Subject: Cordless stick vacuum, request for a design

We sell household appliances and want our own cordless stick vacuum with a soft-roller floor head, for homes with hard floors, rugs and pets. People clean a few rooms, hang it up and expect it to be charged next time. We plan 200,000 a year.

It is carried upstairs in one hand, so the complete cleaner may weigh 2.5 kg at most. Upright it stays under 1.25 m, and it comes apart without tools into pieces no longer than 650 mm, for our carton. The head sweeps at least 180 mm, is no wider than 300 mm and goes under furniture 65 mm off the floor. The stick lies back at least 70 degrees from upright. It steers from the wrist and lights dark floors by itself.

We need 100 W of suction power and 16 kPa with the inlet blocked, for 8 minutes at full power, and 40 minutes on the lowest setting. It recharges within 3.5 hours from our adapter (34 V, 1 A, 5.5 x 2.1 mm plug) while it hangs on our wall bracket, whose 15 x 34 mm magnet grips steel through up to 4 mm of plastic.

It holds 0.3 litres of dirt, needs no bags, is emptied without touching the dust, and shows its charge and when it is full. Filters come out for washing, and the roller for cutting off hair, without tools. No catch should need more than 15 N from a thumb.

It is used indoors at 10 to 35 °C, and it will be leant on a wall and fall over onto tiles. IEC 60335-2-2 applies, and IEC 62133-2 to the cells.

We mould, weld, press and assemble in our own plants. Our suppliers cover die casting, extrusion, turning, stamping, forging, cold heading, springs, rubber, foam, textiles, electronics, motors and batteries.

**Design reasoning**

**What the brief loads**

Full power sets the electrics. A small fan turns perhaps a quarter to 30% of its input into suction power, so 100 W asks for about 400 W. With 15 W for the roller that is 415 W.

The mechanical case is the cleaner held out level by its grip. I allow 1.2 kg for head and wand, centred 0.45 m from the upper coupling: 12 N x 0.45 m = about 5 N·m. The fall onto tiles is worse, and needs a test.

**Fan and battery: high or low**

The heavy body is 92 mm across and hangs 75 mm behind the wand's axis, so it reaches 121 mm back. Just above the neck it would be light on the wrist. But there, 107 mm from the pivot, it touches the floor at 50 degrees of recline, and the brief asks for 70. I put it at the top, behind a spine, with the handle looping over it. At the full 80 degrees the bin's bottom edge is still about 27 mm off the floor.

**Eight cells for a 34 V adapter**

Eight lithium cells in series end their charge at 8 x 4.2 = 33.6 V, which leaves 0.4 V for a Schottky diode. Size 18650 cells of 2.5 Ah give 29.6 V x 2.5 Ah = 74 Wh, or 10.7 minutes at 415 W.

Two strings would halve the current in each cell. They would also add 8 x 45 g = 360 g and need more than 5 hours at 1 A, so one string stays. It runs at 415 / 29.6 = 14 A and gets hot, so I take dearer cells of at most 10 milliohms.

The cells stand in a ring above the fan. A deck keeps the exhaust away from them, and they have their own slots to the room. Sleeve, cap, bulkhead and cell holders are PC-ABS V0.

**Dirt without bags**

A plain filter pot is simpler, but all the dust lands on the filter. I use a cyclone: air enters at the foot of a clear bin, climbs a central riser and leaves a curved port along the wall. Dirt spins out. Air turns in through a 0.3 mm mesh, then passes foam and a pleated filter to the fan.

The bin swings on a rib at its foot, and a sprung catch holds its lid. Suction helps the joints: at 18.5 kPa it pulls the bin up by about 29 N over the 45 mm mean diameter of the top gasket. The foam gaskets are squeezed by 30%, from 5 to 3.5 mm and from 2 to 1.4 mm.

**A wand that unclips and carries current**

The wand's tube is extruded 6063 aluminium, 30 mm across with a 1.2 mm wall and a wire channel behind. At 5 N·m it sees about 7 MPa, or some 20 MPa at the edge of a rivet hole.

A friction cone would be the simplest coupling, but it must hold 12 N when dusty and still come off by hand. I use a spigot with a latch whose barb reaches 3 mm over the socket's deck. The button travels 3.6 mm, so the barb clears by 0.6. The spring (0.7 mm wire, 7.5 mm outside, 5 active coils, 18 mm free) has a rate of about 1.34 N/mm, so it gives 8.3 N at rest and 13.1 N pressed. Two 2.5 mm pins carry the head's current, and two dowels take the twist.

**Driving a roller that comes out**

The roller is 49 mm across, with 208 mm of pile. A motor inside its 34 mm bore would free the space behind, but it needs a gear stage in there and leads through a fixed end. A can motor behind the roller, with a toothed belt, leaves the roller free to come out.

Pulleys of 12 and 52 teeth bring 6,000 rpm down to 1,385. At 15 W that is 0.10 N·m. The electronics stop a jam at 1.2 A, which is at most 1.2 x 30 / 628 x 4.33 = 0.25 N·m.

One end of the roller sits on a steel dog with two flats. The other has its own bearing above a sliding lock; drawn back 7 mm, the lock lets that end swing out.

**Lying back and steering**

The neck reclines on two pins in a swivel, and the swivel turns in the head as its air duct. Moulded stops limit them to 80 degrees and to 40 each way. A corrugated hose bends inside. A 1.5 mm O-ring in a 1.25 mm gap seals the swivel, squeezed by 17%.

**Processes at 200,000 a year**

- Shells, base, cover and ducts are injection-moulded ABS or PC-ABS, mostly with 2 mm walls and 0.6 degrees of draft. Seats are split on the parting. Where handle shells, head halves, or sleeve and bulkhead are screwed together, one hole is round and locates; the others are slotted toward it, because two mouldings shrink unequally.
- Bin, riser, window and lamp lens are polycarbonate, ultrasonically welded to their neighbours.
- Latches, pulleys and wheels are acetal, which slides well.
- The drive dog, roller pin, rear axles and neck pins are cold-headed steel, so their heads stay small and free of undercuts.
- Cell links are stamped, gaskets die-cut and motor mounts compression-moulded.

Bought in are mainly motors, cells, bearings, belt, hose, filter, mesh, pile tape, contact sleeves, switches, screws, rivets, O-ring and charge socket.

**Order of assembly**

1. Screw the two holders together round the cells, weld on the links and solder the wires to the main board on the bench. Screw the pack into the sleeve.
2. Fit fan, mounts, silencer and catch from below, and close with the bulkhead. Snap on the cap.
3. Lay socket, elbow, buttons, boards and the body into the left handle shell, and screw on the right one.
4. Weld the riser into the bin. Build the separator and filters, twist on the lid, and swing the bin home.
5. Thread the wand's wires, then bond and rivet its two ends.
6. Build the neck, lay it with the roller and drive into the base, and close the cover with six screws.
7. Click the three sections together and test suction.

**Against the brief**

- Mass, 2.5 kg: to be tested; I estimate 2.2 kg.
- Height, 1.25 m: met, 1,140 mm. Longest piece, 650 mm: met, 552 mm.
- Head width, 300 mm: met, 255 mm. Sweep, 180 mm: met, 208 mm.
- Under 65 mm: missed. The head is 52 mm high over the roller, but the hood for light sensor and wires is 75 mm, so only about the front 68 mm goes under. The hood must come down by more than 10 mm, with sensor and wires laid lower; the wires' steering loop has to be worked out again.
- Recline, 70 degrees: met, 80.
- Suction, 100 W and 16 kPa: to be tested; the fan is chosen for 18.5 kPa.
- Full power, 8 minutes: met in energy, to be tested in heat. At 20 milliohms a cell would make 3.9 W, and 3.9 x 480 s / 43 J/K = 44 K. In a 35 °C room the thermistor would probably end the run early. At 10 milliohms it makes 2 W and warms by 22 K. That ends at 57 °C, just under the 60 °C that many cells allow, so the run is to be tested in a room at 35 °C.
- Lowest setting, 40 minutes: to be tested; it must draw under 74 Wh / 0.667 h = 111 W.
- Charge, 3.5 hours: to be tested; 2.5 hours plus the tail, about 2.8.
- Bracket: the steel plate is 15 x 34 mm behind at most 3.5 mm of plastic, which is met; the grip is to be tested. The charge socket is on top, free while parked.
- Dirt, 0.3 litres: to be tested. The whole chamber holds about 0.52, but dirt stays put only below the skirt. A bin 30 mm shorter would hold just 0.19 there; this one holds 190 cm³ + 3 cm x 46 cm² = 328 cm³, or about 0.33 litres. At 0.3 the dirt lies only 6 mm under the skirt, so a test must show that it stays put that high.
- Thumb force, 15 N: to be tested; the wand's latch springs give 13.1 N before friction, and the roller lock and bin catch are not worked out. Their springs must be settled before release.
- Emptying without touching the dust: to be tested, as hair may cling to the mesh.
- Washing and hair: met as to access, since lid, filters and roller come off by hand. Whether the pleated filter stands repeated washing is to be tested.
- Charge and full bin: five lamps show them. The full-bin signal is read from the fan's current and is to be tested.
- Steering and light: met. The swivel turns 40 degrees each way, and a sensor in the hood switches the lamp strip at the front.
- Fall and both standards: to be tested. Lugs on the cell holders meet the sleeve before the board's edge can. If only glue on the cells tied the two holders together, a fall could tear the links and short the pack. So each holder has two posts, which stand in the gaps between the cells and are screwed to the other holder.

Other weak spots are mine too. Forty degrees of steering is modest. The head's wires lie on the hose. Chafed through, they could short the pack and start a fire, so each 1 mm wire runs in a PTFE sleeve, 1.4 mm outside. A 2 A fuse on the main board feeds them, and it must be able to break the pack's full short-circuit current. How long the sleeves last is to be tested. Moulding scatter can use up the O-ring's squeeze, which is only 0.25 mm, so the tolerances of swivel and seat must be worked out before the moulds are cut. Rivet heads narrow the wand to 21.3 mm, and anything thicker than 7 mm cannot drop past the skirt; if such pieces clog the cyclone in a test, the skirt must become narrower, and with it the mesh that it holds and the cyclone's wall above, which leaves only about 8 mm itself. The cover is 4 to 5 mm thick round the roller's chamber and may show sink marks; if the first mouldings do, it must be cored out from inside.

**The tall hood**

The model that follows doesn't have the lower hood yet. That holds up its release, as the brief asks for 65 mm.

design.py (build123d, millimetres) builds the pieces and their assembly, and ends with product, the parts list, where each made piece names the folder of its shop programs. Its other words: bodies: what moves as one, the first standing still; joins: how the copies of a body hold; joints: a tree, each at 0 in the pose drawn; stops: copies that meet at the end of a range; couples: gears, screws, belts and cables; rolls: how it runs on the floor; springs: their two ends; cables: drawn only; order: each copy with the way it comes from, and how far; show: about six seconds of the product at work; stands: false if it is held, hung or bolted down; along: threaded on before the wire is fixed; yearly: how many are made in a year; spec: the ratings, loads, sizes and flows of such a product. Part 1 of 3:

FILE: design.py
"""Cordless stick vacuum with a soft roller head, parked upright."""
from functools import cache
from math import acos, cos, degrees, radians, sin, tan

from build123d import *


WALL, DRAFT, PLAY = 2, 0.6, 0.2
AXLE_Z, LOW_SEAM, TOP_SEAM, RING_Z = 24, 131, 655, 913  # roller and neck pivots, the two couplings, the red ring
PILOT, SCREW_SEAT, SPREAD = 2.3, 3, 0.003  # for 2.9 thread-forming screws; the share by which two mouldings may differ in length
RIDGE_W, RIDGE_H = 0.6, 0.35  # energy directors of the ultrasonic welds

# Floor head, about the neck's pivot
HEAD_X, HEAD_FRONT, HEAD_REAR, HEAD_TOP, SOLE = 127.5, -130, -32, 28, -20
CHAMBER_X, CHAMBER_REAR, WINDOW_X, WINDOW_REAR = 112, -70, 122.5, -76
HOOD_X, HOOD_TOP, SENSOR_Y, SENSOR_Z = 27, 51, -58, 44
BUMPER_Z, BUMPER_DEPTH, LAMP_Z, LAMP_WIRE_X = (-11, 2.5), 5, -4.25, 117
ROLLER_Y, ROLLER_D, CORE_D, CORE_WALL, PILE_X, HUB_X, BEARING_X = -102, 49, 36, 1, 104, 110, 110.9  # the floor presses the pile 0.5
PILE_LEAD, STRIPE_W, STRIPE_X = 49, 6.5, 21
DOG_SPAN, DOG_FLATS, DOG_D, DOG_KNURL, DOG_END, DOG_POCKET = 11, 5.8, 3.96, 3.6, 2.97, 6
OUTER_X, IDLE_X, IDLE_HOLE, IDLE_HEAD = 122.8, 115.7, 8, (5.6, 1.2)  # the pulley's second bearing, the idle bearing and its pin
IDLE_L = IDLE_X + 4 - HUB_X + IDLE_HOLE
OUTER_FLANGE, DOG_PLAY = (8.1, 0.8), 0.3  # the second bearing's flange, and its end play in the groove of base and cover
BIG_TEETH, SMALL_TEETH, BELT_X, MOTOR_Y, MOTOR_D, MOTOR_L = 52, 12, 117.8, -50.6, 27.7, 38
SWIVEL_D, YOKE_Y, ARM_X, PIVOT_X, LUG_Y, LUG_H, STOP_X, SLOT_Z = 34, -28.2, 19.7, 26.5, -14.5, 3, 25.5, 38.5
ARM_T, ARM_H, PIVOT_HEAD, AXLE_HEAD = 4, 10.5, (7.5, 1), (8, 1.5)
CRADLE_X, FRONT_PIN_D, FRONT_PIN_HOLE, PIN_HOLE, FRONT_PIN_L, AXLE_L, PIVOT_L = -107, 1.5, 1.49, 4.92, 15, 21, 11
SWIVEL_NOSE, SEAL_Y, SEAL_STEP, SEAL_D, SEAL_CORD = CHAMBER_REAR - 1.5, CHAMBER_REAR + 0.8, CHAMBER_REAR + 1.8, 31.7, 1.5
RECLINE, STEER, NECK_HEM = 80, 40, 56
TOE_R, FLOOR_GAP = 12.5, 2  # the neck's toes and the swivel's arms stay off the floor at full steer
HOSE_D, HOSE_BORE, HOSE_BEND, HOSE_END, HOSE_TOP, TIE_Z = 29.6, 24, 23, -32.5, 66, 50  # across its cuffs
REAR_WHEEL_D, REAR_WHEEL_Y, WHEEL_W, LEG_X, PIN_D = 36, 3, 11, (30, 40), 5  # the axle lies behind the neck's pivot
FRONT_WHEEL_D, FRONT_WHEEL_Y, END_X = 14, -120.3, 119.75
REAR_WHEEL_Z, FRONT_WHEEL_Z = REAR_WHEEL_D / 2 - AXLE_Z, FRONT_WHEEL_D / 2 - AXLE_Z
CORNER_X, CORNER_Y = 109.3, -72.6  # screws in the corners of the roller's chamber
HEAD_SCREWS = [(-END_X, -40.5), (END_X - 1, -40.5), *((s * x, y) for x, y in ((45, -51), (CORNER_X, CORNER_Y)) for s in (-1, 1))]
LOCK_TOP, LOCK_BACK, LOCK_SEAT, LOCK_STROKE, LOCK_Z, LOCK_SPRING = -4.5, -80, -60, 7, -13.5, (5.2, 0.5)
LOCK_GRIP = (-92, -81)
HEAD_BOARD, HEAD_BOARD_HOLES = (85, -51, -9.5), [(-19, 0), (19, 0)]

# Wand and couplings, about the bore at the seam
CUFF_W, CUFF_D, UPPER_CUFF, LOWER_CUFF, DECK, LIP = 41, 56, 48, 58, 2.5, 1.3
TUBE_D, TUBE_WALL, CHANNEL_W, CHANNEL_Y = 30, 1.2, 10, 21  # wire channel
CHANNEL_MID, CHANNEL_ROOM = (CHANNEL_Y - TUBE_WALL + TUBE_D / 2) / 2, (CHANNEL_W - 2 * TUBE_WALL, CHANNEL_Y - TUBE_WALL - TUBE_D / 2)
WIRE_X, WIRE_Y = 1.6, 0.8  # in a grommet
SPIGOT_SEAT, SPIGOT_TAIL, SOCKET_SEAT, SOCKET_BORE = -24, -60, 31, 28.5
SPIGOT_RIVET, SOCKET_RIVET, RIVET_ANGLE, RIVET_HOLE = -53, 39, 45, 3.1
TUBE_Z, TUBE_L = LOW_SEAM + SOCKET_SEAT, TOP_SEAM + SPIGOT_SEAT - LOW_SEAM - SOCKET_SEAT
LATCH_Z, LATCH_D, LATCH_HOLE = -15, 15, 16.4
LATCH_STROKE, LATCH_SEAT, LATCH_BACK, LATCH_FLOOR, LATCH_SPRING = 3.6, -14.2, -19.9, -26, (7.5, 0.7)
LATCH_W, LATCH_EDGE, LATCH_BITE = 11, -22.1, 3  # the arm, the deck's edge, and how far the barb reaches over it
LATCH_HEEL, LATCH_FLARE = LATCH_Z - 20, 2.5  # the rest that it rocks on, and the draft of the button's bore
CONTACTS, CONTACT_D, CONTACT_Z, CONTACT_L, CONTACT_TAIL = [(-5.5, 20.5), (5.5, 20.5)], 2.5, 1.2, 13, -9.5
DECK_FLAT = CUFF_D / 2 - LIP - 1  # behind each deck, it keeps the gate's stub off the cuff
DOWELS, DOWEL_D = [(-10.5, -16.5), (10.5, -16.5)], 4  # carry the wrist's twist

# Hand unit, from the underside of the red ring
BODY_Y, BODY_R, RING_H, SLEEVE_TOP, CAP_TOP = 75, 46, 4, 155, 167
VENT_Z, VENT_H, VENT_W, VENT_STEP, VENTS = 28.5, 19, 2, 7.5, 13
SPINE_FOOT, BEND_Z = TOP_SEAM - RING_Z, (10, 78)
SPINE, GRIP = (CUFF_W, CUFF_D, 20.8, 15), (30, 33, 28, 9)  # width, depth, radii of crown and corners
GRIP_Y, BAR_Z, FRONT_BEND, REAR_BEND = -30, 210, 29, 25  # side view
POWER_Z, MODE_ANGLE, BUTTON_D, BUTTON_H, SWITCH_H, SWITCH_TRAVEL = 90.5, 48, 16, 13, 5, 0.25
BUTTON_HEM, GAUGE_Z, GAUGE_LAMPS = 7.5, -16.5, (12, 6.7, 1.4, -3.9, -11.5)
SWITCH_BOARD_L, GAUGE_BOARD_L, SLOT_BOARD_W = 22, 44, 14
HANDLE_SCREWS = [(22, -233), (22, -220), (4, -150), (4, -55), (0, 30), (GRIP_Y + 2, 135), (25, BAR_Z), (BODY_Y, CAP_TOP + 9)]
POST_Y, POST_D, TONGUE_W, COLLAR_HOLES = 18.5, 8, 26, (6.5, 9)
FAN_D, FAN_Z, FAN_L, PLUG_H, MOUNT_D, FLOOR_Z, POST_SPLIT = 56, 7, 60, 18, 65.6, 70, 46
BODY_SCREWS = [(37.5 * cos(radians(a)), 37.5 * sin(radians(a))) for a in (60, 120, 240, 300)]
CELLS, CELL_D, CELL_L, CELL_R, CELL_Z, STANDOFF, PACK_SCREW_R = 8, 18.4, 65, 27, 77.5, 5.5, 33.5
PACK_LUG_R, PACK_LUG_W, GATE_TAB = 43.1, 3.5, 40.5
HOLDER_H, PACK_POST_D, PACK_POST_SEAT = 8, 7.2, 8 - SCREW_SEAT  # the posts join the two cell holders
LINK_T, LINK_W, LINK_TAIL, JACK_HOLE, JACK_AT = 0.3, 8, 14, 8.2, (15, 23)
PAIR_R, PAIR_HALF = CELL_R * cos(radians(180 / CELLS)), CELL_R * sin(radians(180 / CELLS))
MAIN_BOARD_D, MAIN_BOARD_Z, PLATE_Z, PAD_Y, PACK_VENTS, HOOK_Z, HOOK_W = 80, CELL_Z + CELL_L + STANDOFF, 93, 42.5, (86, 120), 139, 24
CATCH_Y, CATCH_TOP, KNOB_Z, CATCH_LIFT, CATCH_SEAT, CATCH_SPRING = 41, 28, 17, 4, 42, (5.2, 0.6)

# Bin
LID_TOP, LID_HEM, BIN_RIM, BIN_LIP, BIN_STEP, BIN_BOTTOM, BIN_WALL = -0.4, -36.7, -37, -29.5, -187, -201.5, 2.8
TWIST, BAYONETS = 18, ((-1, 6), (1, 9))  # side and width of each lug: they differ, so that the lid fits one way only
BAYONET_X = (BODY_R - 1) * sin(radians(TWIST))
INLET_Z, INLET_D, FLANGE_Y, FLANGE_W, FLANGE_H = -181.5, 25, 24, 45, 36
HINGE_Y, HINGE_Z, BIN_TILT = 38, BIN_BOTTOM - 1.5, 20
GASKET_GAP, INLET_GAP, LID_SEAT = 1.4, 3.5, -1.7  # squeeze the foam gaskets by 30%
CYCLONE_R, CYCLONE_TOP, CYCLONE_HEM, SKIRT_TOP, SKIRT_HEM = 35, BIN_LIP + GASKET_GAP + WALL, -77, -99, -113
PIPE_END, RISER_TOP = -106, -106.6
SCREEN_R, SCREEN_T, SCREEN_Z, SCREEN_H = 32.4, 0.3, -102, 28
PORT_X, PORT_Y, PORT_Z, PORT_BEND = -10, (7.3, 38.7), (SCREEN_Z + SCREEN_H + 1.3, -43.5), 17
FILTER_R, FILTER_Z, FILTER_H, FOAM_Z = 44.2, CYCLONE_TOP + GASKET_GAP, 18, -33
FILTER_SEAT, GATE_FLAT = FILTER_Z + FILTER_H + GASKET_GAP, 0.7
FILTER_GASKET, LID_GASKET = (2 * FILTER_R, 82, 2), (50, 40, 5)  # outside, inside, thickness

X, Y, Z = Vector(1, 0, 0), Vector(0, 1, 0), Vector(0, 0, 1)
CUT, TRIM, SIDES, FLIP = Mode.SUBTRACT, Mode.INTERSECT, (-1, 1), Rot(180, 0, 0)


# Features that the mouldings share; each adds itself to the part in hand
def lean(length, draft=DRAFT):
    return abs(length) * tan(radians(draft))


def boss(at, way, d, length, mode=Mode.ADD, draft=DRAFT):
    """A round boss or hole, d across where it starts, that narrows along its way."""
    plane = Plane(at, z_dir=way)
    add(Solid.make_cone(d / 2, d / 2 - lean(length, draft), length, plane) if draft else Solid.make_cylinder(d / 2, length, plane), mode=mode)


def wedge(x, y, z, along="z", draft=DRAFT):
    """A box over three spans that narrows from the start to the end of one of them."""
    k, spans = "xyz".index(along), (x, y, z)
    h, u, v = (spans[(k + n) % 3][1] - spans[(k + n) % 3][0] for n in range(3))
    way, across = (X, Y, Z)[k] * (h / abs(h)), (Y, Z, X)[k]
    h, u, v, e = abs(h), abs(u), abs(v), lean(h, draft)
    plane = Plane([sum(s) / 2 for s in spans], x_dir=across, z_dir=across.cross(way))
    return plane.location * Pos(-u / 2, -h / 2, -v / 2) * Solid.make_wedge(u, h, v, e, e, u - e, v - e)


def block(x, y, z, along="z", mode=Mode.ADD, draft=DRAFT):
    add(wedge(x, y, z, along, draft), mode=mode)


def span(half, middle=0):
    return middle - half, middle + half


def outline(points, plane):
    """A face through (u, v) or (u, v, corner radius) on a plane."""
    face = Face(Wire.make_polygon([p[:2] for p in points]))
    for u, v, r in (p for p in points if len(p) == 3):
        face = face.fillet_2d(r, [face.vertices().sort_by_distance((u, v, 0))[0]])
    return plane.location * face


def turn(*points, mode=Mode.ADD):
    """A body of revolution about Z through (r, z) or (r, z, corner radius)."""
    add(Solid.revolve(outline(points, Plane.XZ), 360, Axis.Z), mode=mode)


def strip(x, *points, mode=Mode.ADD):
    """A side outline through (y, z), drawn across the span x."""
    add(Solid.extrude(outline(points, Plane.YZ.offset(x[0])), X * (x[1] - x[0])), mode=mode)


def screw_joints(points, way, fixed):
    """Place and slot of each screw on a parting, z toward the head. The fixed one is round and locates; the others are slotted toward it."""
    offsets = [Vector(point) - Vector(points[fixed]) for point in points]
    return [(Plane(point, x_dir=off if off.length else Y, z_dir=way).location, round(2 * SPREAD * off.length, 1)) for point, off in zip(points, offsets)]


def oblong(d, slot, z, draft=0):
    """Round, or drawn out along x by the slot; d wide where the span z starts, and wider toward its end."""
    with BuildPart() as p:
        with BuildSketch(Plane.XY.offset(z[1])):
            wide = d + 2 * lean(z[1] - z[0], draft)
            SlotCenterToCenter(slot, wide) if slot else Circle(wide / 2)
        extrude(amount=z[0] - z[1], taper=draft)
    return p.part


def screw_tower(joints, depth):
    """The head's side of a screwed joint."""
    add([place * oblong(8.6, slot, (0, depth), DRAFT) for place, slot in joints])


def screw_well(joints, depth):
    """Nest for the boss's nose, clearance hole, and room for the head."""
    for d, z, draft in ((6.1, (0, 1), 0), (3.2, (1, SCREW_SEAT), 0), (6, (SCREW_SEAT, depth), DRAFT)):
        add([place * oblong(d, slot, z, draft) for place, slot in joints], mode=CUT)


def screw_boss(joints, depth, hole, d=6):
    """The thread's side, whose nose nests in the tower."""
    with Locations([place for place, _ in joints]):
        turn((0, 1), (3, 1), (2.99, 0), (d / 2, 0), (d / 2 + lean(depth), -depth), (0, -depth))
        turn((0, 1), (PILOT / 2, 1), (PILOT / 2, -7), (PILOT / 2 - lean(hole - 7, 1), -hole), (0, -hole), mode=CUT)


def weld_ridge(path, up, mode=Mode.ADD):
    """An energy director along a path; it starts the melt, and is drawn into the other piece."""
    section = outline([(0, -RIDGE_W / 2), (RIDGE_H, 0), (0, RIDGE_W / 2)], Plane(path @ 0, x_dir=up, z_dir=path % 0))
    add(Solid.sweep(section, path), mode=mode)


def facing(point, way):
    """Puts a piece's origin at a point and its z along a way."""
    return Plane(point, z_dir=way).location


def along_x(x, y, z, side):
    return Pos(x * side, y, z) * Rot(0, 90 * side, 0)


def rod(d, length):
    return Solid.make_cylinder(d / 2, length)


def ring(outer, inner, height):
    with BuildPart() as p:
        with BuildSketch():
            Circle(outer / 2)
            Circle(inner / 2, mode=CUT)
        extrude(amount=height)
    return p.part


def coil(outer, wire, length):
    return ring(outer, outer - 2 * wire, length)


# Floor head
HEAD_JOINTS = screw_joints(HEAD_SCREWS, -Z, 2)


@cache
def head_profile(inset):
    """The cover's side outline, drawn across more than its width."""
    front, rear, top = HEAD_FRONT + inset, HEAD_REAR - inset, HEAD_TOP - inset
    with BuildPart() as p:
        strip(span(HEAD_X + 5), (front, 0), (rear, 0), (rear - lean(top), top, 8 - inset), (front + lean(top), top, 27 - inset))
    return p.part


@cache
def hood(inset):
    with BuildPart() as p:
        block(span(HOOD_X - inset), (CHAMBER_REAR + 0.5 + inset, HEAD_REAR - inset), (0, HOOD_TOP - inset))
        fillet(p.edges().group_by(Axis.Z)[-1].sort_by(Axis.Y)[0], 18 - inset)
        fillet([e for e in p.edges() if abs(e.center().X) > 5 and e.center().Z > 1 and e.center().Y < HEAD_REAR - 5], 13 - inset)
    return p.part


@cache
def cover_body():
    with BuildPart() as p:
        add(head_profile(0))
        block(span(HEAD_X), (HEAD_FRONT - 5, 0), (0, HEAD_TOP + 5), mode=TRIM)
        fillet([e for e in p.edges() if abs(e.center().X) > 5 and e.center().Z > 0.1], 2)
    return p.part


def end_room(side):
    return side * (CHAMBER_X + WALL), side * (HEAD_X - WALL)


def drive_ribs(depth):
    """Pads for the pulley's two bearings, the motor's cradle and a rib that keeps its pulley on, alike in base and cover"""
    pad = wedge((-CHAMBER_X - 1, -BEARING_X - 4), span(6, ROLLER_Y), (0, depth), draft=-DRAFT)
    saddle = [wedge((1 - HEAD_X, -OUTER_X - 0.3), span(1.2, ROLLER_Y + s * 3.7), (0, depth), draft=-DRAFT) for s in SIDES]
    keeper = wedge((1 - HEAD_X, -BELT_X - 6.2), span(0.8, MOTOR_Y), (0, depth), draft=-DRAFT)
    return [pad, *saddle, keeper] + [wedge(span(half, x), (CHAMBER_REAR + 1, HEAD_REAR - 1.5), (0, depth), draft=-DRAFT) for half, x in ((1, CRADLE_X), (1.9, MOTOR_L - CHAMBER_X))]


def seal_pad(depth, draft):
    """Thickens the chamber's rear wall into a lip that bears the swivel's nose and keeps its O-ring in"""
    return wedge(span(SWIVEL_D / 2 + WALL), (SWIVEL_NOSE, CHAMBER_REAR + 1), (0, depth), draft=draft)


def bearing_seat(x, side, d, width, relief):
    """Its shoulder touches the outer ring only."""
    with Locations(along_x(x, ROLLER_Y, 0, side)):
        turn((0, 0), (d / 2, 0), (d / 2, width), (d / 2 - 0.9, width), (d / 2 - 0.9, width + relief), (0, width + relief), mode=CUT)


def drive_seats():
    """Half seats on the parting: a floating 684 bearing, an F683 held both ways by its flange, 385 can motor, swivel"""
    boss((-BEARING_X, ROLLER_Y, 0), -X, 9, 5, CUT, 0)
    bearing_seat(OUTER_X, -1, 7, 3, 0.3)
    boss((-OUTER_X - 3, ROLLER_Y, 0), X, OUTER_FLANGE[0] + PLAY, OUTER_FLANGE[1] + DOG_PLAY, CUT, 0)
    with Locations(along_x(-CHAMBER_X, MOTOR_Y, 0, 1)):
        turn((0, -3), (5.05, -3), (5.05, 0), (MOTOR_D / 2, 0), (MOTOR_D / 2, MOTOR_L), (12, MOTOR_L), (12, MOTOR_L + 3), (0, MOTOR_L + 3), mode=CUT)
    boss((0, SEAL_Y - 1, 0), Y, SWIVEL_D + PLAY, HEAD_REAR - SEAL_Y + 2, CUT, 0)
    boss((0, SEAL_Y, 0), -Y, SEAL_D + PLAY, 3, CUT, 0)


def window_zone(play):
    return wedge(span(WINDOW_X - play), (HEAD_FRONT - 5, WINDOW_REAR - play), (-1, HEAD_TOP + 1), draft=-DRAFT)


def window_ridges():
    """On the ledge that the window is welded to: along its rear, and over both ends."""
    x, y, z = (CHAMBER_X + WINDOW_X) / 2, WINDOW_REAR - 2, HEAD_TOP - WALL
    bow = head_profile(WALL).edges().filter_by(GeomType.CIRCLE).sort_by(Axis.Y)[0]
    weld_ridge(Edge.make_line((-x, y, z), (x, y, z)), Z)
    for s in SIDES:
        with BuildLine(Plane.YZ.offset(s * x), mode=Mode.PRIVATE) as path:
            level = Line((y, z), (bow.arc_center.Y, z))
            JernArc(level @ 1, level % 1, bow.radius, 75)
        weld_ridge(path.wire(), Z)

def make_cover():
    with BuildPart() as ribs:  # with the steering stops
        add([*drive_ribs(HEAD_TOP), seal_pad(HEAD_TOP, -DRAFT)])
        add([wedge((s * STOP_X, s * (STOP_X + 3)), (HEAD_REAR - 6, HEAD_REAR - 1), (15, HEAD_TOP), draft=-DRAFT) for s in SIDES])
        block(span(1.5, IDLE_X + 3.8), span(6.5, ROLLER_Y), (0, HEAD_TOP), draft=-DRAFT)  # saddle for the idle bearing
        add([wedge((s * CORNER_X, s * (CHAMBER_X + 1)), (CORNER_Y, CHAMBER_REAR + 1), (0, HEAD_TOP), draft=-DRAFT) for s in SIDES])
        add(head_profile(1) + Box(2 * HEAD_X, 400, 12, mode=Mode.PRIVATE), mode=TRIM)
    with BuildPart() as seat:  # for the light sensor
        boss((0, SENSOR_Y, SENSOR_Z + 1), Z, 6, 6, draft=-DRAFT)
        add(hood(1), mode=TRIM)
    with BuildPart() as p:
        add([cover_body(), hood(0)])
        add([wedge([s * x for x in LEG_X], (HEAD_REAR - 1, REAR_WHEEL_Y + 7), (0, WALL)) for s in SIDES])  # lids of the wheel legs
        add(head_profile(2 * WALL) & wedge(span(CHAMBER_X), (HEAD_FRONT, CHAMBER_REAR), (0, HEAD_TOP)), mode=CUT)
        add(head_profile(WALL) & wedge((-CHAMBER_X, HEAD_X - WALL), (CHAMBER_REAR + WALL, 0), (0, HEAD_TOP)), mode=CUT)
        add(hood(WALL), mode=CUT)
        add([head_profile(2 * WALL) & wedge(end_room(s), (HEAD_FRONT, CHAMBER_REAR + 2 * WALL), (0, HEAD_TOP)) for s in SIDES], mode=CUT)
        add(head_profile(WALL) & wedge(end_room(-1), (CHAMBER_REAR + WALL, 0), (0, HEAD_TOP)), mode=CUT)
        add([ribs.part, seat.part])
        screw_boss(HEAD_JOINTS, HEAD_TOP - 1.5, HEAD_TOP - 4)
        add(window_zone(0) - head_profile(WALL), mode=CUT)
        block(span(CHAMBER_X), (HEAD_FRONT - 5, WINDOW_REAR - 4), (0, HEAD_TOP), mode=CUT)
        window_ridges()
        block(span(0.8, END_X), (LOCK_BACK - 11, LOCK_BACK + 4), (LOCK_TOP + PLAY, HEAD_TOP - 3), draft=-DRAFT)  # holds the roller lock down
        drive_seats()
        bearing_seat(IDLE_X, 1, 9, 4.3, 2)  # 684
        boss((CHAMBER_X - 1, ROLLER_Y, 0), X, DOG_D + 1.2, 4, CUT, 0)
        block(span(4.1), span(3, HEAD_REAR), (0, SLOT_Z + 2.4), mode=CUT)  # for the grommet
        block(span(3, CRADLE_X + 8), span(2, CHAMBER_REAR + 1), (0, 3), mode=CUT)  # draws cooling air past the motor
        boss((0, SENSOR_Y, SENSOR_Z), Z, 3.05, 10, CUT, 0)
    return p.part


def make_window():
    with BuildPart() as p:
        add(head_profile(0))
        add(head_profile(WALL), mode=CUT)
        add(window_zone(0.1), mode=TRIM)
    return p.part


@cache
def base_body():
    with BuildPart() as p:
        block(span(HEAD_X), (HEAD_FRONT, HEAD_REAR), (0, SOLE))
        fillet([e for e in p.edges() if e.center().Z < -1], 2)
        for s in SIDES:
            block([s * x for x in LEG_X], (HEAD_REAR - 1, REAR_WHEEL_Y + 7), (0, REAR_WHEEL_Z - 7))  # wheel legs
    return p.part

def suction_opening():
    """Through the sole, and under the front bar; its rear corners are left for two screws, and a pad between them for the swivel."""
    corners = [wedge((s * (CORNER_X - 5.1), s * HEAD_X), (CORNER_Y - 4.8, HEAD_REAR), (1, SOLE - 1)) for s in SIDES]
    chamber = wedge(span(CHAMBER_X), (HEAD_FRONT + WALL, CHAMBER_REAR), (0, SOLE), draft=-DRAFT) - [*corners, seal_pad(SOLE, DRAFT)]
    return chamber + wedge(span(CHAMBER_X + lean(BUMPER_Z[0])), span(4, HEAD_FRONT), (BUMPER_Z[0], SOLE), draft=-DRAFT)


def make_base():
    floor = SOLE + WALL
    with BuildPart() as p:
        add(base_body())
        add(suction_opening(), mode=CUT)
        block((-CHAMBER_X, CHAMBER_X + 5), (CHAMBER_REAR + WALL, HEAD_REAR - WALL), (0, floor), mode=CUT)
        add([wedge(end_room(s), (HEAD_FRONT + WALL, HEAD_REAR - WALL), (0, floor)) for s in SIDES], mode=CUT)
        add([wedge((s * (LEG_X[0] + WALL), s * (LEG_X[1] - WALL)), (HEAD_REAR + 0.5, REAR_WHEEL_Y + 5), (0, REAR_WHEEL_Z - 5)) for s in SIDES], mode=CUT)
        add([wedge(span(4.25, s * END_X), span(FRONT_WHEEL_D / 2 + 0.3, FRONT_WHEEL_Y), (floor, SOLE)) for s in SIDES], mode=CUT)
        with Locations([along_x(HEAD_X, FRONT_WHEEL_Y, FRONT_WHEEL_Z, s) for s in SIDES]):
            boss((0, 0, 0), -Z, FRONT_PIN_HOLE, HEAD_X - CHAMBER_X, CUT, 0)
        with Locations([along_x(LEG_X[1], REAR_WHEEL_Y, REAR_WHEEL_Z, s) for s in SIDES]):
            boss((0, 0, 0), -Z, PIN_HOLE, LEG_X[1] - LEG_X[0], CUT, 0)
        add(drive_ribs(floor - 1))
        add([wedge(span(0.7, s * sum(LEG_X) / 2), (CHAMBER_REAR + 1, HEAD_REAR - 1), (0, floor - 1), draft=-DRAFT) for s in SIDES])  # back the wheel legs
        drive_seats()
        block(span(1, CRADLE_X), span(1.5, MOTOR_Y), (-MOTOR_D / 2 - 1, -MOTOR_D / 2 + 1.5))  # keys the motor's can
        screw_tower(HEAD_JOINTS[:4], 1 - floor)
        screw_well(HEAD_JOINTS, -SOLE)
        block((CHAMBER_X - 1, IDLE_X), span(2.6, ROLLER_Y), (0, SOLE), mode=CUT)  # the idle pin and its bearing leave this way
        block((CHAMBER_X + WALL + 0.4, IDLE_X + 7), span(5, ROLLER_Y), (floor, SOLE), mode=CUT)
        block(span(3.7, END_X), (LOCK_GRIP[0], LOCK_GRIP[1] + LOCK_STROKE), (floor, SOLE), mode=CUT, draft=0)  # its ends stop the roller lock
        block((END_X - 4, HEAD_X - 1), (LOCK_SEAT, LOCK_SEAT + WALL), (LOCK_Z + 4, floor - 1), draft=-DRAFT)  # seats the lock's spring
        with BuildSketch(Plane.XY.offset(-WALL)):  # hair comb, 1.5 deep in the pile
            with Locations([(s * x, CHAMBER_REAR - 4) for s in SIDES for x in range(24, 104, 8)]):
                Trapezoid(4, 10, 83, rotation=180)
        extrude(amount=WALL)
        block(span(2, LAMP_WIRE_X), span(3, HEAD_FRONT), (0, -6), mode=CUT)  # for the lamp's wires
        block(span(7), span(3, HEAD_FRONT), (0, -0.4), mode=CUT)  # for the stub of the window's gate
        with Locations(HEAD_BOARD), Locations(HEAD_BOARD_HOLES):
            boss((0, 0, 0), -Z, 6, 9, draft=-DRAFT)
            boss((0, 0, 0), -Z, PILOT + 0.05, 8.7, CUT)
    return p.part


def make_roller_lock():
    """A sprung bolt under the idle bearing. A thumb on its three ribs draws it back; the bearing pushes in past its ramp."""
    floor, nose, heel = SOLE + WALL, ROLLER_Y - 2, ROLLER_Y + 5.5
    with BuildPart() as p:
        extrude(outline([(nose, LOCK_TOP), (nose, LOCK_TOP - 1.5), (heel, floor), (LOCK_BACK + 8, floor), (LOCK_BACK + 8, floor + 1.4),
                         (LOCK_BACK, floor + 1.4), (LOCK_BACK, LOCK_TOP)], Plane.YZ), 5.3, X, taper=DRAFT)
        extrude(outline([(nose + 2.8, LOCK_TOP - WALL, 1), (heel + 1.1, floor + WALL, 1), (LOCK_BACK - WALL, floor + WALL, 1), (LOCK_BACK - WALL, LOCK_TOP - WALL, 1)],
                        Plane.YZ.offset(5.3)), 4.3, -X, taper=DRAFT, mode=CUT)
        for y in (LOCK_GRIP[0] + 1, sum(LOCK_GRIP) / 2, LOCK_GRIP[1] - 1):
            block((0, 3.4), span(1, y), (SOLE - 1.5, floor + 1), "x")
        mirror(about=Plane.YZ)
        boss((0, LOCK_BACK - 1, LOCK_Z), Y, 3.6, LOCK_SEAT - LOCK_BACK - LOCK_STROKE)  # guides the spring
    return p.part


def make_lock_spring():
    return coil(*LOCK_SPRING, LOCK_SEAT - LOCK_BACK)


def make_bumper():
    """Frosted lens over the lamp strip, open toward the head."""
    with BuildPart() as p:
        block(span(HEAD_X - 0.5), (0, -BUMPER_DEPTH), BUMPER_Z, "y")
        fillet(p.edges().group_by(Axis.Y)[0], 2)
        block(span(HEAD_X - 2.3), (0, 1.5 - BUMPER_DEPTH), (BUMPER_Z[0] + 1.8, BUMPER_Z[1] - 1.8), "y", CUT)
    return p.part


def make_felt_strip():
    with BuildPart() as p:
        with BuildSketch():
            RectangleRounded(2 * CHAMBER_X - 4, 6, 1)
        extrude(amount=AXLE_Z + SOLE)
    return p.part


def make_roller_core():
    return ring(CORE_D, CORE_D - 2 * CORE_WALL, 2 * (HUB_X - WALL))


def pile(start, width):
    """A strip of pile, wound on the core with a right-hand lead; it leaves a gap of this width for the other strip."""
    with BuildPart() as gap:
        with BuildLine():
            Helix(PILE_LEAD, PILE_LEAD, CORE_D / 2)
        with BuildSketch(Plane.XZ), Locations((CORE_D / 2 - 1, start)):
            Rectangle((ROLLER_D - CORE_D) / 2 + 2, width, align=Align.MIN)
        sweep(is_frenet=True)
    with BuildPart() as p:
        add(ring(ROLLER_D, CORE_D, 2 * PILE_X))
        for k in range(-1, 2 * PILE_X // PILE_LEAD + 1):
            add(Pos(0, 0, k * PILE_LEAD) * gap.part, mode=CUT)
    return p.part


def make_soft_pile():
    return pile(-STRIPE_W / 2, STRIPE_W)


def make_antistatic_pile():
    return pile(STRIPE_W / 2, PILE_LEAD - STRIPE_W)


def hub(boss_r, boss_h):
    """Its outer face is z = 0."""
    plug, rim = CORE_D / 2 - CORE_WALL - 0.03, HUB_X - PILE_X
    with BuildPart() as p:
        turn((0, 0), (22, 0, WALL), (22 + lean(rim, 1), rim), (20.2, rim), (20.1, WALL), (plug, WALL), (plug - lean(12), 14), (plug - 1.7, 14),
             (plug - 2, WALL), (boss_r + lean(boss_h), WALL), (boss_r, boss_h, 1), (0, boss_h))
    return p.part


def make_roller_hub():
    with BuildPart() as pocket:  # centres on the dog's crown, and leaves its flats room to tilt
        block(span(DOG_SPAN), span(DOG_FLATS / 2 + 0.4), (0, DOG_POCKET))
        boss((0, 0, 0), Z, DOG_SPAN + PLAY, DOG_POCKET, TRIM)
    with BuildPart() as p:
        add(hub(DOG_SPAN / 2 + 1.6, DOG_POCKET + WALL))
        add(pocket.part, mode=CUT)
    return p.part


def make_idle_hub():
    with BuildPart() as p:
        add(hub(4, IDLE_HOLE + WALL))
        boss((0, 0, 0), Z, DOG_D - 0.06, IDLE_HOLE, CUT, 0)
    return p.part


DOG_SHOULDER = OUTER_X - BEARING_X
DOG_HEAD = [(0, -6.2), (4.6, -6.2), (DOG_SPAN / 2, -4), (DOG_SPAN / 2, -3.2), (4.8, -0.9), (2.75, -0.5)]
DOG_SHANK = [(2.75, 0), (DOG_D / 2, 0), (DOG_D / 2, 4.1), (DOG_KNURL / 2, 4.1), (DOG_KNURL / 2, DOG_SHOULDER), (DOG_END / 2, DOG_SHOULDER),
             (DOG_END / 2, DOG_SHOULDER + 2.8), (0, DOG_SHOULDER + 2.8)]


def make_drive_dog():
    """A crowned head with two flats for the hub; from z = 0 a journal for a 684 bearing, a knurl for the pulley and a journal for an F683."""
    with BuildPart() as p:
        turn(*DOG_HEAD, *DOG_SHANK)
        block(span(DOG_SPAN), span(DOG_FLATS / 2), span(20), mode=TRIM, draft=0)
    return p.part


def tip_radius(teeth):
    """2GT pulley: 2 mm pitch, pitch line 0.25 outside the tips."""
    return teeth / radians(180) - 0.25


def toothed_rim(teeth):
    """Five wide, on a flange below z = 0. The flared groove takes a 2GT tooth, 0.75 high and 1.2 wide."""
    with BuildSketch() as groove:
        with BuildLine():
            ThreePointArc((-0.3, -0.59), (-0.8, 0), (-0.3, 0.59))
            Polyline((-0.3, 0.59), (0.3, 0.69), (0.3, -0.69), (-0.3, -0.59))
        make_face()
    with BuildPart() as p:
        with BuildSketch() as rim:
            Circle(tip_radius(teeth))
            with PolarLocations(tip_radius(teeth), teeth):
                add(groove.face(), mode=CUT)
            fillet(rim.vertices().filter_by(lambda v: Vector(v).length > tip_radius(teeth) - 0.01), 0.15)
        extrude(amount=5)
        boss((0, 0, 0), -Z, 2 * tip_radius(teeth) + 2.2, 1, draft=0)
    return p.part


def make_roller_pulley():
    with BuildPart() as p:
        add(toothed_rim(BIG_TEETH))
        turn((4, 5), (4.1, 1), (13.6, 1), (13.7, 5), mode=CUT)
        boss((0, 0, -1), -Z, 5.6, 1.3, draft=0)
        boss((0, 0, 5), -Z, DOG_KNURL - 0.08, 8, CUT, 0)
    return p.part


def motor_shaft(d):
    """The 2.3 shaft of a 385 motor, with its flat."""
    with BuildSketch() as s:
        Circle(d / 2)
        with Locations((d / 2 + 0.2, 0)):
            Rectangle(1, d, mode=CUT)
    return s.face()


def make_motor_pulley():
    with BuildPart() as p:
        add(toothed_rim(SMALL_TEETH))
        extrude(motor_shaft(2.28), 6, both=True, mode=CUT)
    return p.part


def make_belt():
    """The large pulley is at the origin; the back lies on the tips and the teeth are left off"""
    centres, big, small = MOTOR_Y - ROLLER_Y, tip_radius(BIG_TEETH), tip_radius(SMALL_TEETH)
    a = degrees(acos((big - small) / centres))
    with BuildPart() as p:
        for back, mode in ((0.7, Mode.ADD), (0, CUT)):
            with BuildSketch():
                with BuildLine():
                    ends = CenterArc((0, 0), big + back, a, 360 - 2 * a), CenterArc((centres, 0), small + back, -a, 2 * a)
                    Line(ends[0] @ 0, ends[1] @ 1)
                    Line(ends[0] @ 1, ends[1] @ 0)
                make_face()
            extrude(amount=4, mode=mode)
    return p.part


def make_brush_motor():
    """A 385 can, held in a cradle and keyed by a vent; its two face threads are unused and left off"""
    with BuildPart() as p:
        turn((0, -MOTOR_L), (MOTOR_D / 2, -MOTOR_L), (MOTOR_D / 2, 0), (5, 0), (5, 2.5), (1.17, 2.5), (1.17, -20), (0, -20))
        block(span(2, MOTOR_D / 2), span(1.6), span(1.3, -CHAMBER_X - CRADLE_X), mode=CUT, draft=0)
        for s in SIDES:
            block(span(1.2), span(0.25, s * 9), (-MOTOR_L, -MOTOR_L - 4), draft=0)
    return p.part


def make_brush_motor_shaft():
    with BuildPart() as p:
        boss((0, 0, 5), -Z, 2.3, 24.9, draft=0)
        extrude(motor_shaft(2.3), 11.5)
    return p.part


def make_rear_wheel():
    r, w, bore = REAR_WHEEL_D / 2, WHEEL_W / 2, PIN_D / 2 + 0.1
    half = [(bore, w), (4.5, w), (4.6, 1), (r - 2.4, 1), (r - 2.3, w), (r - 0.15, w, 1.5)]
    with BuildPart() as p:
        turn(*half, (r, 0), *[(u, -v, *c) for u, v, *c in half[::-1]])
    return p.part


def make_front_wheel():
    r = FRONT_WHEEL_D / 2
    half = [(FRONT_PIN_D / 2 + 0.1, 4), (2.3, 4), (2.5, 1), (r - 1.8, 1), (r - 1.7, 3), (r - 0.1, 3, 0.8)]
    with BuildPart() as p:
        turn(*half, (r, 0), *[(u, -v, *c) for u, v, *c in half[::-1]])
    return p.part


def make_wheel_pin():
    """A stock pin, drawn plain; the knurl at its outer end bites into the base."""
    with BuildPart() as p:
        add(rod(FRONT_PIN_D, FRONT_PIN_L))
        chamfer(p.edges().filter_by(GeomType.CIRCLE), FRONT_PIN_D / 10)
    return p.part


def headed_pin(length, d, head, height):
    with BuildPart() as p:
        turn((0, height), (head / 2, height, 0.6), (head / 2, 0), (d / 2, 0), (d / 2, 0.4 - length), (d / 2 - 0.3, -length), (0, -length))
    return p.part


def make_idle_pin():
    """Its head keeps the 684 bearing on the roller."""
    return headed_pin(IDLE_L, DOG_D, *IDLE_HEAD)


def make_wheel_axle():
    return headed_pin(AXLE_L, PIN_D, *AXLE_HEAD)


def make_pivot_pin():
    """Pressed in from inside, so that its head keeps the neck's ear against the swivel's arm."""
    return headed_pin(PIVOT_L, PIN_D, *PIVOT_HEAD)


def make_swivel():
    """Turns in the head as its duct, and carries the neck between two arms."""
    inside = HEAD_REAR - 5.6, HEAD_REAR - 2.6
    with BuildPart() as vane:  # lands flat on the steering stops
        block(span(9), inside, (14, 33))
        with Locations([Rot(0, -STEER, 0), Rot(0, STEER, 180)]):
            block((STOP_X - 0.05, 50), span(50), span(50), mode=CUT, draft=0)
    with BuildPart() as yoke:
        block((0, ARM_X + ARM_T), (HEAD_REAR + 0.3, YOKE_Y - 0.3), (0, ARM_H + 1))
        block((ARM_X, ARM_X + ARM_T), (HEAD_REAR + 0.3, 7), (0, ARM_H + 1))
        block((-1, 1), (HEAD_REAR + 0.3, YOKE_Y - 0.3), (0, 2))
        strip((-1, 30), (HEAD_REAR, -1), (6.9, -1), (6.9, 6.4, 6.5), (YOKE_Y, ARM_H), (HEAD_REAR, ARM_H), mode=TRIM)
        with Locations(Rot(0, STEER, 0)):  # bevels the corner that dips toward the floor
            block(span(50), span(50), (AXLE_Z - FLOOR_GAP, 50), mode=CUT, draft=0)
        block((16, ARM_X + 1), (LUG_Y - 1, -9.5), (0, LUG_H), draft=0)  # stops the neck both ways
        block((15, 21), (inside[0], inside[1] + PLAY), (0, 5))  # takes the pull on the wand
        mirror(about=Plane.XY)
        boss((PIVOT_X, 0, 0), -X, 9, 4, draft=0)
        boss((PIVOT_X, 0, 0), -X, PIN_HOLE, 7, CUT, 0)
    with BuildPart() as p:
        boss((0, -HOSE_BEND, 0), -Y, SWIVEL_D, -HOSE_BEND - SEAL_STEP, draft=0)
        boss((0, SEAL_STEP, 0), -Y, SEAL_D, SEAL_STEP - SWIVEL_NOSE, draft=0)  # for a 31.5 x 1.5 O-ring, squeezed 17%; soft (50 Shore A) and greased, it drags about 0.15 Nm
        chamfer(p.edges().group_by(Axis.Y)[0], 0.4)
        add([yoke.part, vane.part])
        mirror(yoke.part, Plane.YZ)
        boss((0, -HOSE_BEND, 0), -Y, HOSE_D + 0.4, -HOSE_BEND - HOSE_END, CUT)
        boss((0, SWIVEL_NOSE, 0), Y, 28.5, HOSE_END - SWIVEL_NOSE, CUT)
    return p.part


def make_hose():
    """Slimmer between its cuffs, where it passes the heads of the pivot pins."""
    r, bore, cuff = HOSE_D / 2, HOSE_BORE / 2, NECK_TOP + SPIGOT_TAIL - 0.5
    with BuildPart() as p:
        with BuildLine(Plane.YZ) as path:
            FilletPolyline((HOSE_END, 0), (0, 0), (0, cuff), radius=HOSE_BEND)
        with BuildSketch(Plane.XZ.offset(-HOSE_END)):
            Circle(bore + 1.5)
            Circle(bore, mode=CUT)
        sweep()
        wire = path.wire()
        add([Plane(wire.position_at(s / wire.length), z_dir=wire.tangent_at(s / wire.length)).location * ring(HOSE_D - 1, HOSE_BORE + 1, 1.2) for s in range(13, 66, 5)])
        add(facing((0, HOSE_END, 0), Y) * ring(HOSE_D, HOSE_BORE + 1, 9))
        turn((bore + 0.5, cuff - 1.3), (r, cuff - 1.3), (r, HOSE_TOP), (r - 1.3, HOSE_TOP), (r - 1.3, cuff), (bore + 0.5, cuff))
    return p.part


def make_cable_tie():  # drawn round, without its bulges over the wires
    with BuildPart() as p:
        add(ring(HOSE_D + 1.9, HOSE_D - 0.1, 2.5))
        block(span(2.2), (HOSE_D / 2 + 0.3, HOSE_D / 2 + 4), (-1, 3.5), draft=0)
    return p.part


def make_grommet():
    """Grips the head's two wires; its flange lies below z = 0."""
    with BuildPart() as p:
        with BuildSketch():
            RectangleRounded(*(v + 0.3 for v in CHANNEL_ROOM), 1.4)
        extrude(amount=4)
        with BuildSketch(), Locations((0, 1)):
            RectangleRounded(CHANNEL_W + 1, 4.2, 1)
        extrude(amount=-1.5)
        for s in SIDES:
            boss((s * WIRE_X, WIRE_Y, -1.5), Z, 1.3, 5.5, CUT, 0)
    return p.part


# Wand and couplings
RIVET_WAY = Vector(sin(radians(RIVET_ANGLE)), cos(radians(RIVET_ANGLE)), 0)
RIVETS = [(LOW_SEAM + SOCKET_RIVET - TUBE_Z, -Y), (TOP_SEAM + SPIGOT_RIVET - TUBE_Z, RIVET_WAY)]  # along the tube


def rivet_hole(z, way):
    boss(Z * z + way * 10, way, RIVET_HOLE, 6, CUT, 0)


def cuff_section(inset=0):
    with BuildSketch() as s:
        SlotOverall(CUFF_D - 2 * inset, CUFF_W - 2 * inset, rotation=90)
    return s.face()


def cuff_body(length, inset=0, edge=0):
    """Narrows from the seam at z = 0."""
    with BuildPart() as p:
        extrude(cuff_section(inset), length, taper=DRAFT)
        if edge:
            fillet(p.edges().group_by(Axis.Z)[-1], edge)
    return p.part

def tube_outline(grow=0):
    with BuildSketch() as s:
        Circle(TUBE_D / 2 + grow)
        with Locations((0, CHANNEL_Y - 5)):
            RectangleRounded(CHANNEL_W + 2 * grow, 10 + 2 * grow, 2.5 + grow)
        fillet(s.vertices().filter_by(lambda v: 10 < v.Y < 16), 1 - grow)
    return s.face()


def deck_seat():
    """The step in a mouth that a deck is welded to."""
    with BuildPart() as p:
        extrude(cuff_section(LIP), DECK)
        weld_ridge(Pos(0, 0, DECK) * cuff_section((LIP + WALL) / 2 + 0.05).outer_wire(), -Z, CUT)
    return p.part


def cuff(length):
    with BuildPart() as p:
        add(cuff_body(length, 0, 4.5))
        add(cuff_body(length - WALL, WALL, 2.5), mode=CUT)
        add(deck_seat(), mode=CUT)
        extrude(Pos(0, 0, length - 4) * tube_outline(0.1), 4, mode=CUT)
    return p.part


def make_lower_cuff():
    return cuff(LOWER_CUFF)


def make_upper_cuff():
    with BuildPart() as p:
        add(cuff(UPPER_CUFF))
        boss((0, -20, -LATCH_Z), -Y, LATCH_HOLE, 10, CUT, 0)
    return p.part


NECK_TOP = LOW_SEAM - AXLE_Z
NECK_MOUTH = Pos(0, 0, NECK_TOP) * Rot(0, 180, 0)


def neck_room():
    """Flattened at the sides, where the wall thickens into the ears"""
    ears = [wedge((s * 16.4, s * 25), span(25), (NECK_HEM + 6, -50), draft=-DRAFT) for s in SIDES]
    return NECK_MOUTH * cuff_body(NECK_TOP + 45, WALL) - ears


def make_neck():
    with BuildPart() as p:
        add(NECK_MOUTH * cuff_body(NECK_TOP + 20))
        add(neck_room(), mode=CUT)
        add(NECK_MOUTH * deck_seat(), mode=CUT)
        with BuildSketch(Plane.YZ):  # ears, with a shoulder and a toe for the swivel's lugs
            with Locations(Rot(0, 0, RECLINE)), Locations((0, -LUG_H - 10)):
                Rectangle(30, 20)
            Circle(TOE_R, mode=TRIM)
            add(outline([(-30, NECK_TOP), (-30, NECK_HEM), (-20, NECK_HEM, 2), (LUG_Y, 38, 20), (LUG_Y, LUG_H), (12, LUG_H), (13, 38, 20), (20, NECK_HEM, 2), (30, NECK_HEM), (30, NECK_TOP)], Plane.XY))
            Circle(9)
            Circle(PIN_D / 2 + 0.1, mode=CUT)
        extrude(amount=CUFF_W, both=True, mode=TRIM)
        boss((0, -20, NECK_TOP + LATCH_Z), -Y, LATCH_HOLE, 10, CUT, 0)
    return p.part


def make_wand_tube():
    with BuildPart() as p:
        with BuildSketch():
            add(tube_outline())
            Circle(TUBE_D / 2 - TUBE_WALL, mode=CUT)
            with Locations((0, CHANNEL_MID)):
                RectangleRounded(*CHANNEL_ROOM, 1.3, mode=CUT)
        extrude(amount=TUBE_L)
        for z, way in RIVETS:
            rivet_hole(z, way)
    return p.part

def make_spigot(drilled=True):
    with BuildPart() as p:
        extrude(cuff_section(LIP + 0.05), -DECK)
        block(span(6.4), (-10, -30), span(3), "y", CUT, -DRAFT)
        split(bisect_by=Plane.XZ.offset(-DECK_FLAT))
        turn((0, 28), (13.2, 28), (13.7, 27), (14, 0), (13.88, -DECK), (13.28, SPIGOT_TAIL), (0, SPIGOT_TAIL))
        boss((0, -12, LATCH_Z), -Y, 11.7, -12 - LATCH_FLOOR - LATCH_STROKE)  # guides and stops the latch
        boss((0, LATCH_SEAT, LATCH_Z), -Y, 8.2, 12, CUT, -DRAFT)
        turn((0, 28), (12.05, 28), (11.5, SPIGOT_SEAT), (11.9, SPIGOT_TAIL), (0, SPIGOT_TAIL), mode=CUT)
        if drilled:
            rivet_hole(SPIGOT_RIVET, RIVET_WAY)
        with Locations(CONTACTS):
            boss((0, 0, -DECK), -Z, 6, 3, draft=0)
            boss((0, 0, 0), -Z, CONTACT_D - 0.04, 6, CUT, 0)
        with Locations(DOWELS):
            turn((0, 0), (DOWEL_D / 2, 0), (DOWEL_D / 2 - lean(11), 11, 1.4), (0, 11))
    return p.part


def make_socket():
    with BuildPart() as p:
        extrude(cuff_section(WALL + 0.1), DECK)
        extrude(Pos(0, 0, 1.2) * cuff_section(LIP + 0.05), DECK - 1.2)  # tongue for the spine's groove
        split(bisect_by=Plane.XZ.offset(-DECK_FLAT))
        turn((0, DECK), (16, DECK), (15.7, SOCKET_SEAT), (13.65, SOCKET_SEAT), (13.38, 56), (0, 56))
        turn((0, 0), (14.8, 0), (14.17, 1), (13.87, SOCKET_BORE), (11.6, SOCKET_BORE), (11.9, 56), (0, 56), mode=CUT)
        block(span(LATCH_W / 2 + 0.3), (LATCH_EDGE, LATCH_BACK + LATCH_STROKE + PLAY), (0, DECK), mode=CUT, draft=0)  # the latch's barb catches here
        rivet_hole(SOCKET_RIVET, -Y)
        with Locations(CONTACTS):
            boss((0, 0, DECK), Z, 7, 4.5, draft=2)
            turn((0, 0), (2.45, 0), (2.45, CONTACT_Z + 0.7), (2.05, CONTACT_Z + 0.7), (2.05, 7), (0, 7), mode=CUT)
        with Locations(DOWELS):
            boss((0, 0, 0), Z, DOWEL_D + PLAY, DECK, CUT, 0)
    return p.part


def make_latch():
    """Button, arm and barb in one; drawn in its place on the spigot. A thumb slides it in; the entering socket rocks it on its heel."""
    back, face, tip, foot = LATCH_BACK, LATCH_EDGE + PLAY, LATCH_EDGE - LATCH_BITE, LATCH_HEEL - 1.25
    with BuildPart() as p:
        boss((0, back, LATCH_Z), -Y, LATCH_D + 0.1, 9)
        extrude(Pos(0, -0.3, LATCH_Z) * cuff_section(), 10, both=True, mode=TRIM)
        boss((0, back, LATCH_Z), Y, LATCH_D + 0.1, 2.2)
        strip(span(LATCH_W / 2), (back, foot), (back, 11.5), (back - 0.9, 11.5), (face, 9.6), (face, -0.3), (back - 3, -1.3), (back - 3, foot))
        strip(span(3), (face, DECK + 0.3), (tip, DECK + 0.3), (tip, 3.4), (face, 9.6))  # the barb
        for y, z in ((-25.25, LATCH_HEEL), (-25.4, LATCH_Z + 9.25)):  # rest on the cuff's wall
            block(span(3.5), (back - 2.8, y), span(1, z), "y", draft=0)
        boss((0, LATCH_FLOOR, LATCH_Z), Y, 11.8, 10, CUT, -LATCH_FLARE)  # flared, so that it rocks without binding on the guide
    return p.part


def make_latch_spring():
    return coil(*LATCH_SPRING, LATCH_SEAT - LATCH_FLOOR)


def make_contact_pin():
    """Its hollow tail is crimped on the wire before the pin is pressed in."""
    r = CONTACT_D / 2
    with BuildPart() as p:
        turn((0, CONTACT_TAIL + 3.5), (0.65, CONTACT_TAIL + 3.5), (0.65, CONTACT_TAIL), (r, CONTACT_TAIL), (r, 0), (1.8, 0), (1.8, 1), (r, 1), (r, 10, 0.9), (0, 10))
    return p.part


def make_contact_sleeve():
    """Locks in the socket between its flange and two lances; its sprung bore is drawn into the pin."""
    with BuildPart() as p:
        turn((1.6, 0), (2.3, 0), (2.3, 0.6), (2, 0.6), (2, CONTACT_L), (0, CONTACT_L), (0, 10), (1.24, 10), (1.24, 0.6))
        for s in SIDES:
            block(span(0.7), (s * 1.6, s * 3), (5.7, 11), mode=CUT, draft=0)
            strip(span(0.5), (s * 2.25, 6), (s * 2.45, 6), (s * 1.9, 11.2), (s * 1.7, 11.2))
    return p.part


# Handle
GRIP_FRONT = GRIP_Y - GRIP[1] / 2
POWER_AT = Pos(0, GRIP_FRONT - 1.15 + BUTTON_H, POWER_Z) * Rot(90, 0, 0)
MODE_AT = Pos(0, GRIP_Y + FRONT_BEND, BAR_Z - FRONT_BEND) * Rot(90 - MODE_ANGLE, 0, 0) * Pos(0, 0, FRONT_BEND + GRIP[1] / 2 - BUTTON_H)
GAUGE_AT = Pos(0, 4.6 - CUFF_D / 2, GAUGE_Z) * Rot(90, 0, 0)
HANDLE_JOINTS = screw_joints([(0, y, z) for y, z in HANDLE_SCREWS], X, 4)


def handle_section(inset, width, depth, crown, corner):
    """Crowned in front and behind, flat at the sides."""
    x, y, r = width / 2 - inset, depth / 2 - inset, crown - inset
    shoulder = y - r + (r * r - x * x) ** 0.5
    with BuildSketch() as s:
        with BuildLine():
            for k in SIDES:
                ThreePointArc((-x, k * shoulder), (0, k * y), (x, k * shoulder))
                Line((k * x, -shoulder), (k * x, shoulder))
        make_face()
        fillet(s.vertices(), corner - inset)
    return s.face()


@cache
def handle_body(inset):
    """The spine, which narrows and swings forward into the grip, and the loop over the body."""
    def section(t):
        s = t * t * (3 - 2 * t)
        return Pos(0, GRIP_Y * s, BEND_Z[0] + (BEND_Z[1] - BEND_Z[0]) * t) * handle_section(inset, *(a + (b - a) * s for a, b in zip(SPINE, GRIP)))

    with BuildPart() as p:
        extrude(section(0), BEND_Z[0] - SPINE_FOOT, -Z)
        loft([section(k / 8) for k in range(9)])
        with BuildLine(Plane.YZ):
            FilletPolyline((GRIP_Y, BEND_Z[1]), (GRIP_Y, BAR_Z), (BODY_Y, BAR_Z), (BODY_Y, CAP_TOP), radius=(FRONT_BEND, REAR_BEND))
        sweep(section(1))
    return p.part


def board_slot(at, length, depth):
    """Two ribs with a pocket for a board's corners"""
    with BuildPart() as p:
        for s in SIDES:
            block((0, 22), span(1.3, s * length / 2), depth, "x", draft=-DRAFT)
        block((SLOT_BOARD_W / 2 + 0.1, -1), span(length / 2 + 0.1), (-1.7, 0.1), "x", CUT, -DRAFT)
    return at * p.part


def handle_openings():
    """For buttons and lamps."""
    return [
        *(place * Pos(0, 0, 6) * rod(BUTTON_D + 0.5, 10) for place in (POWER_AT, MODE_AT)),
        *(GAUGE_AT * Pos(0, y, 1) * rod(1.4, 4) for y in GAUGE_LAMPS),
        wedge((0, 25), (FLANGE_Y - 2.6, 32), span(FLANGE_H / 2 + 0.5, INLET_Z), "x") + facing((0, 10, INLET_Z), Y) * rod(INLET_D + 4.3, 20),
        wedge((0, TONGUE_W / 2 + PLAY), (POST_Y, 32), (-0.1, RING_H + 0.1), "x", 0),
        along_x(0, HINGE_Y, HINGE_Z + 0.1, 1) * rod(3.2, 7.2)]
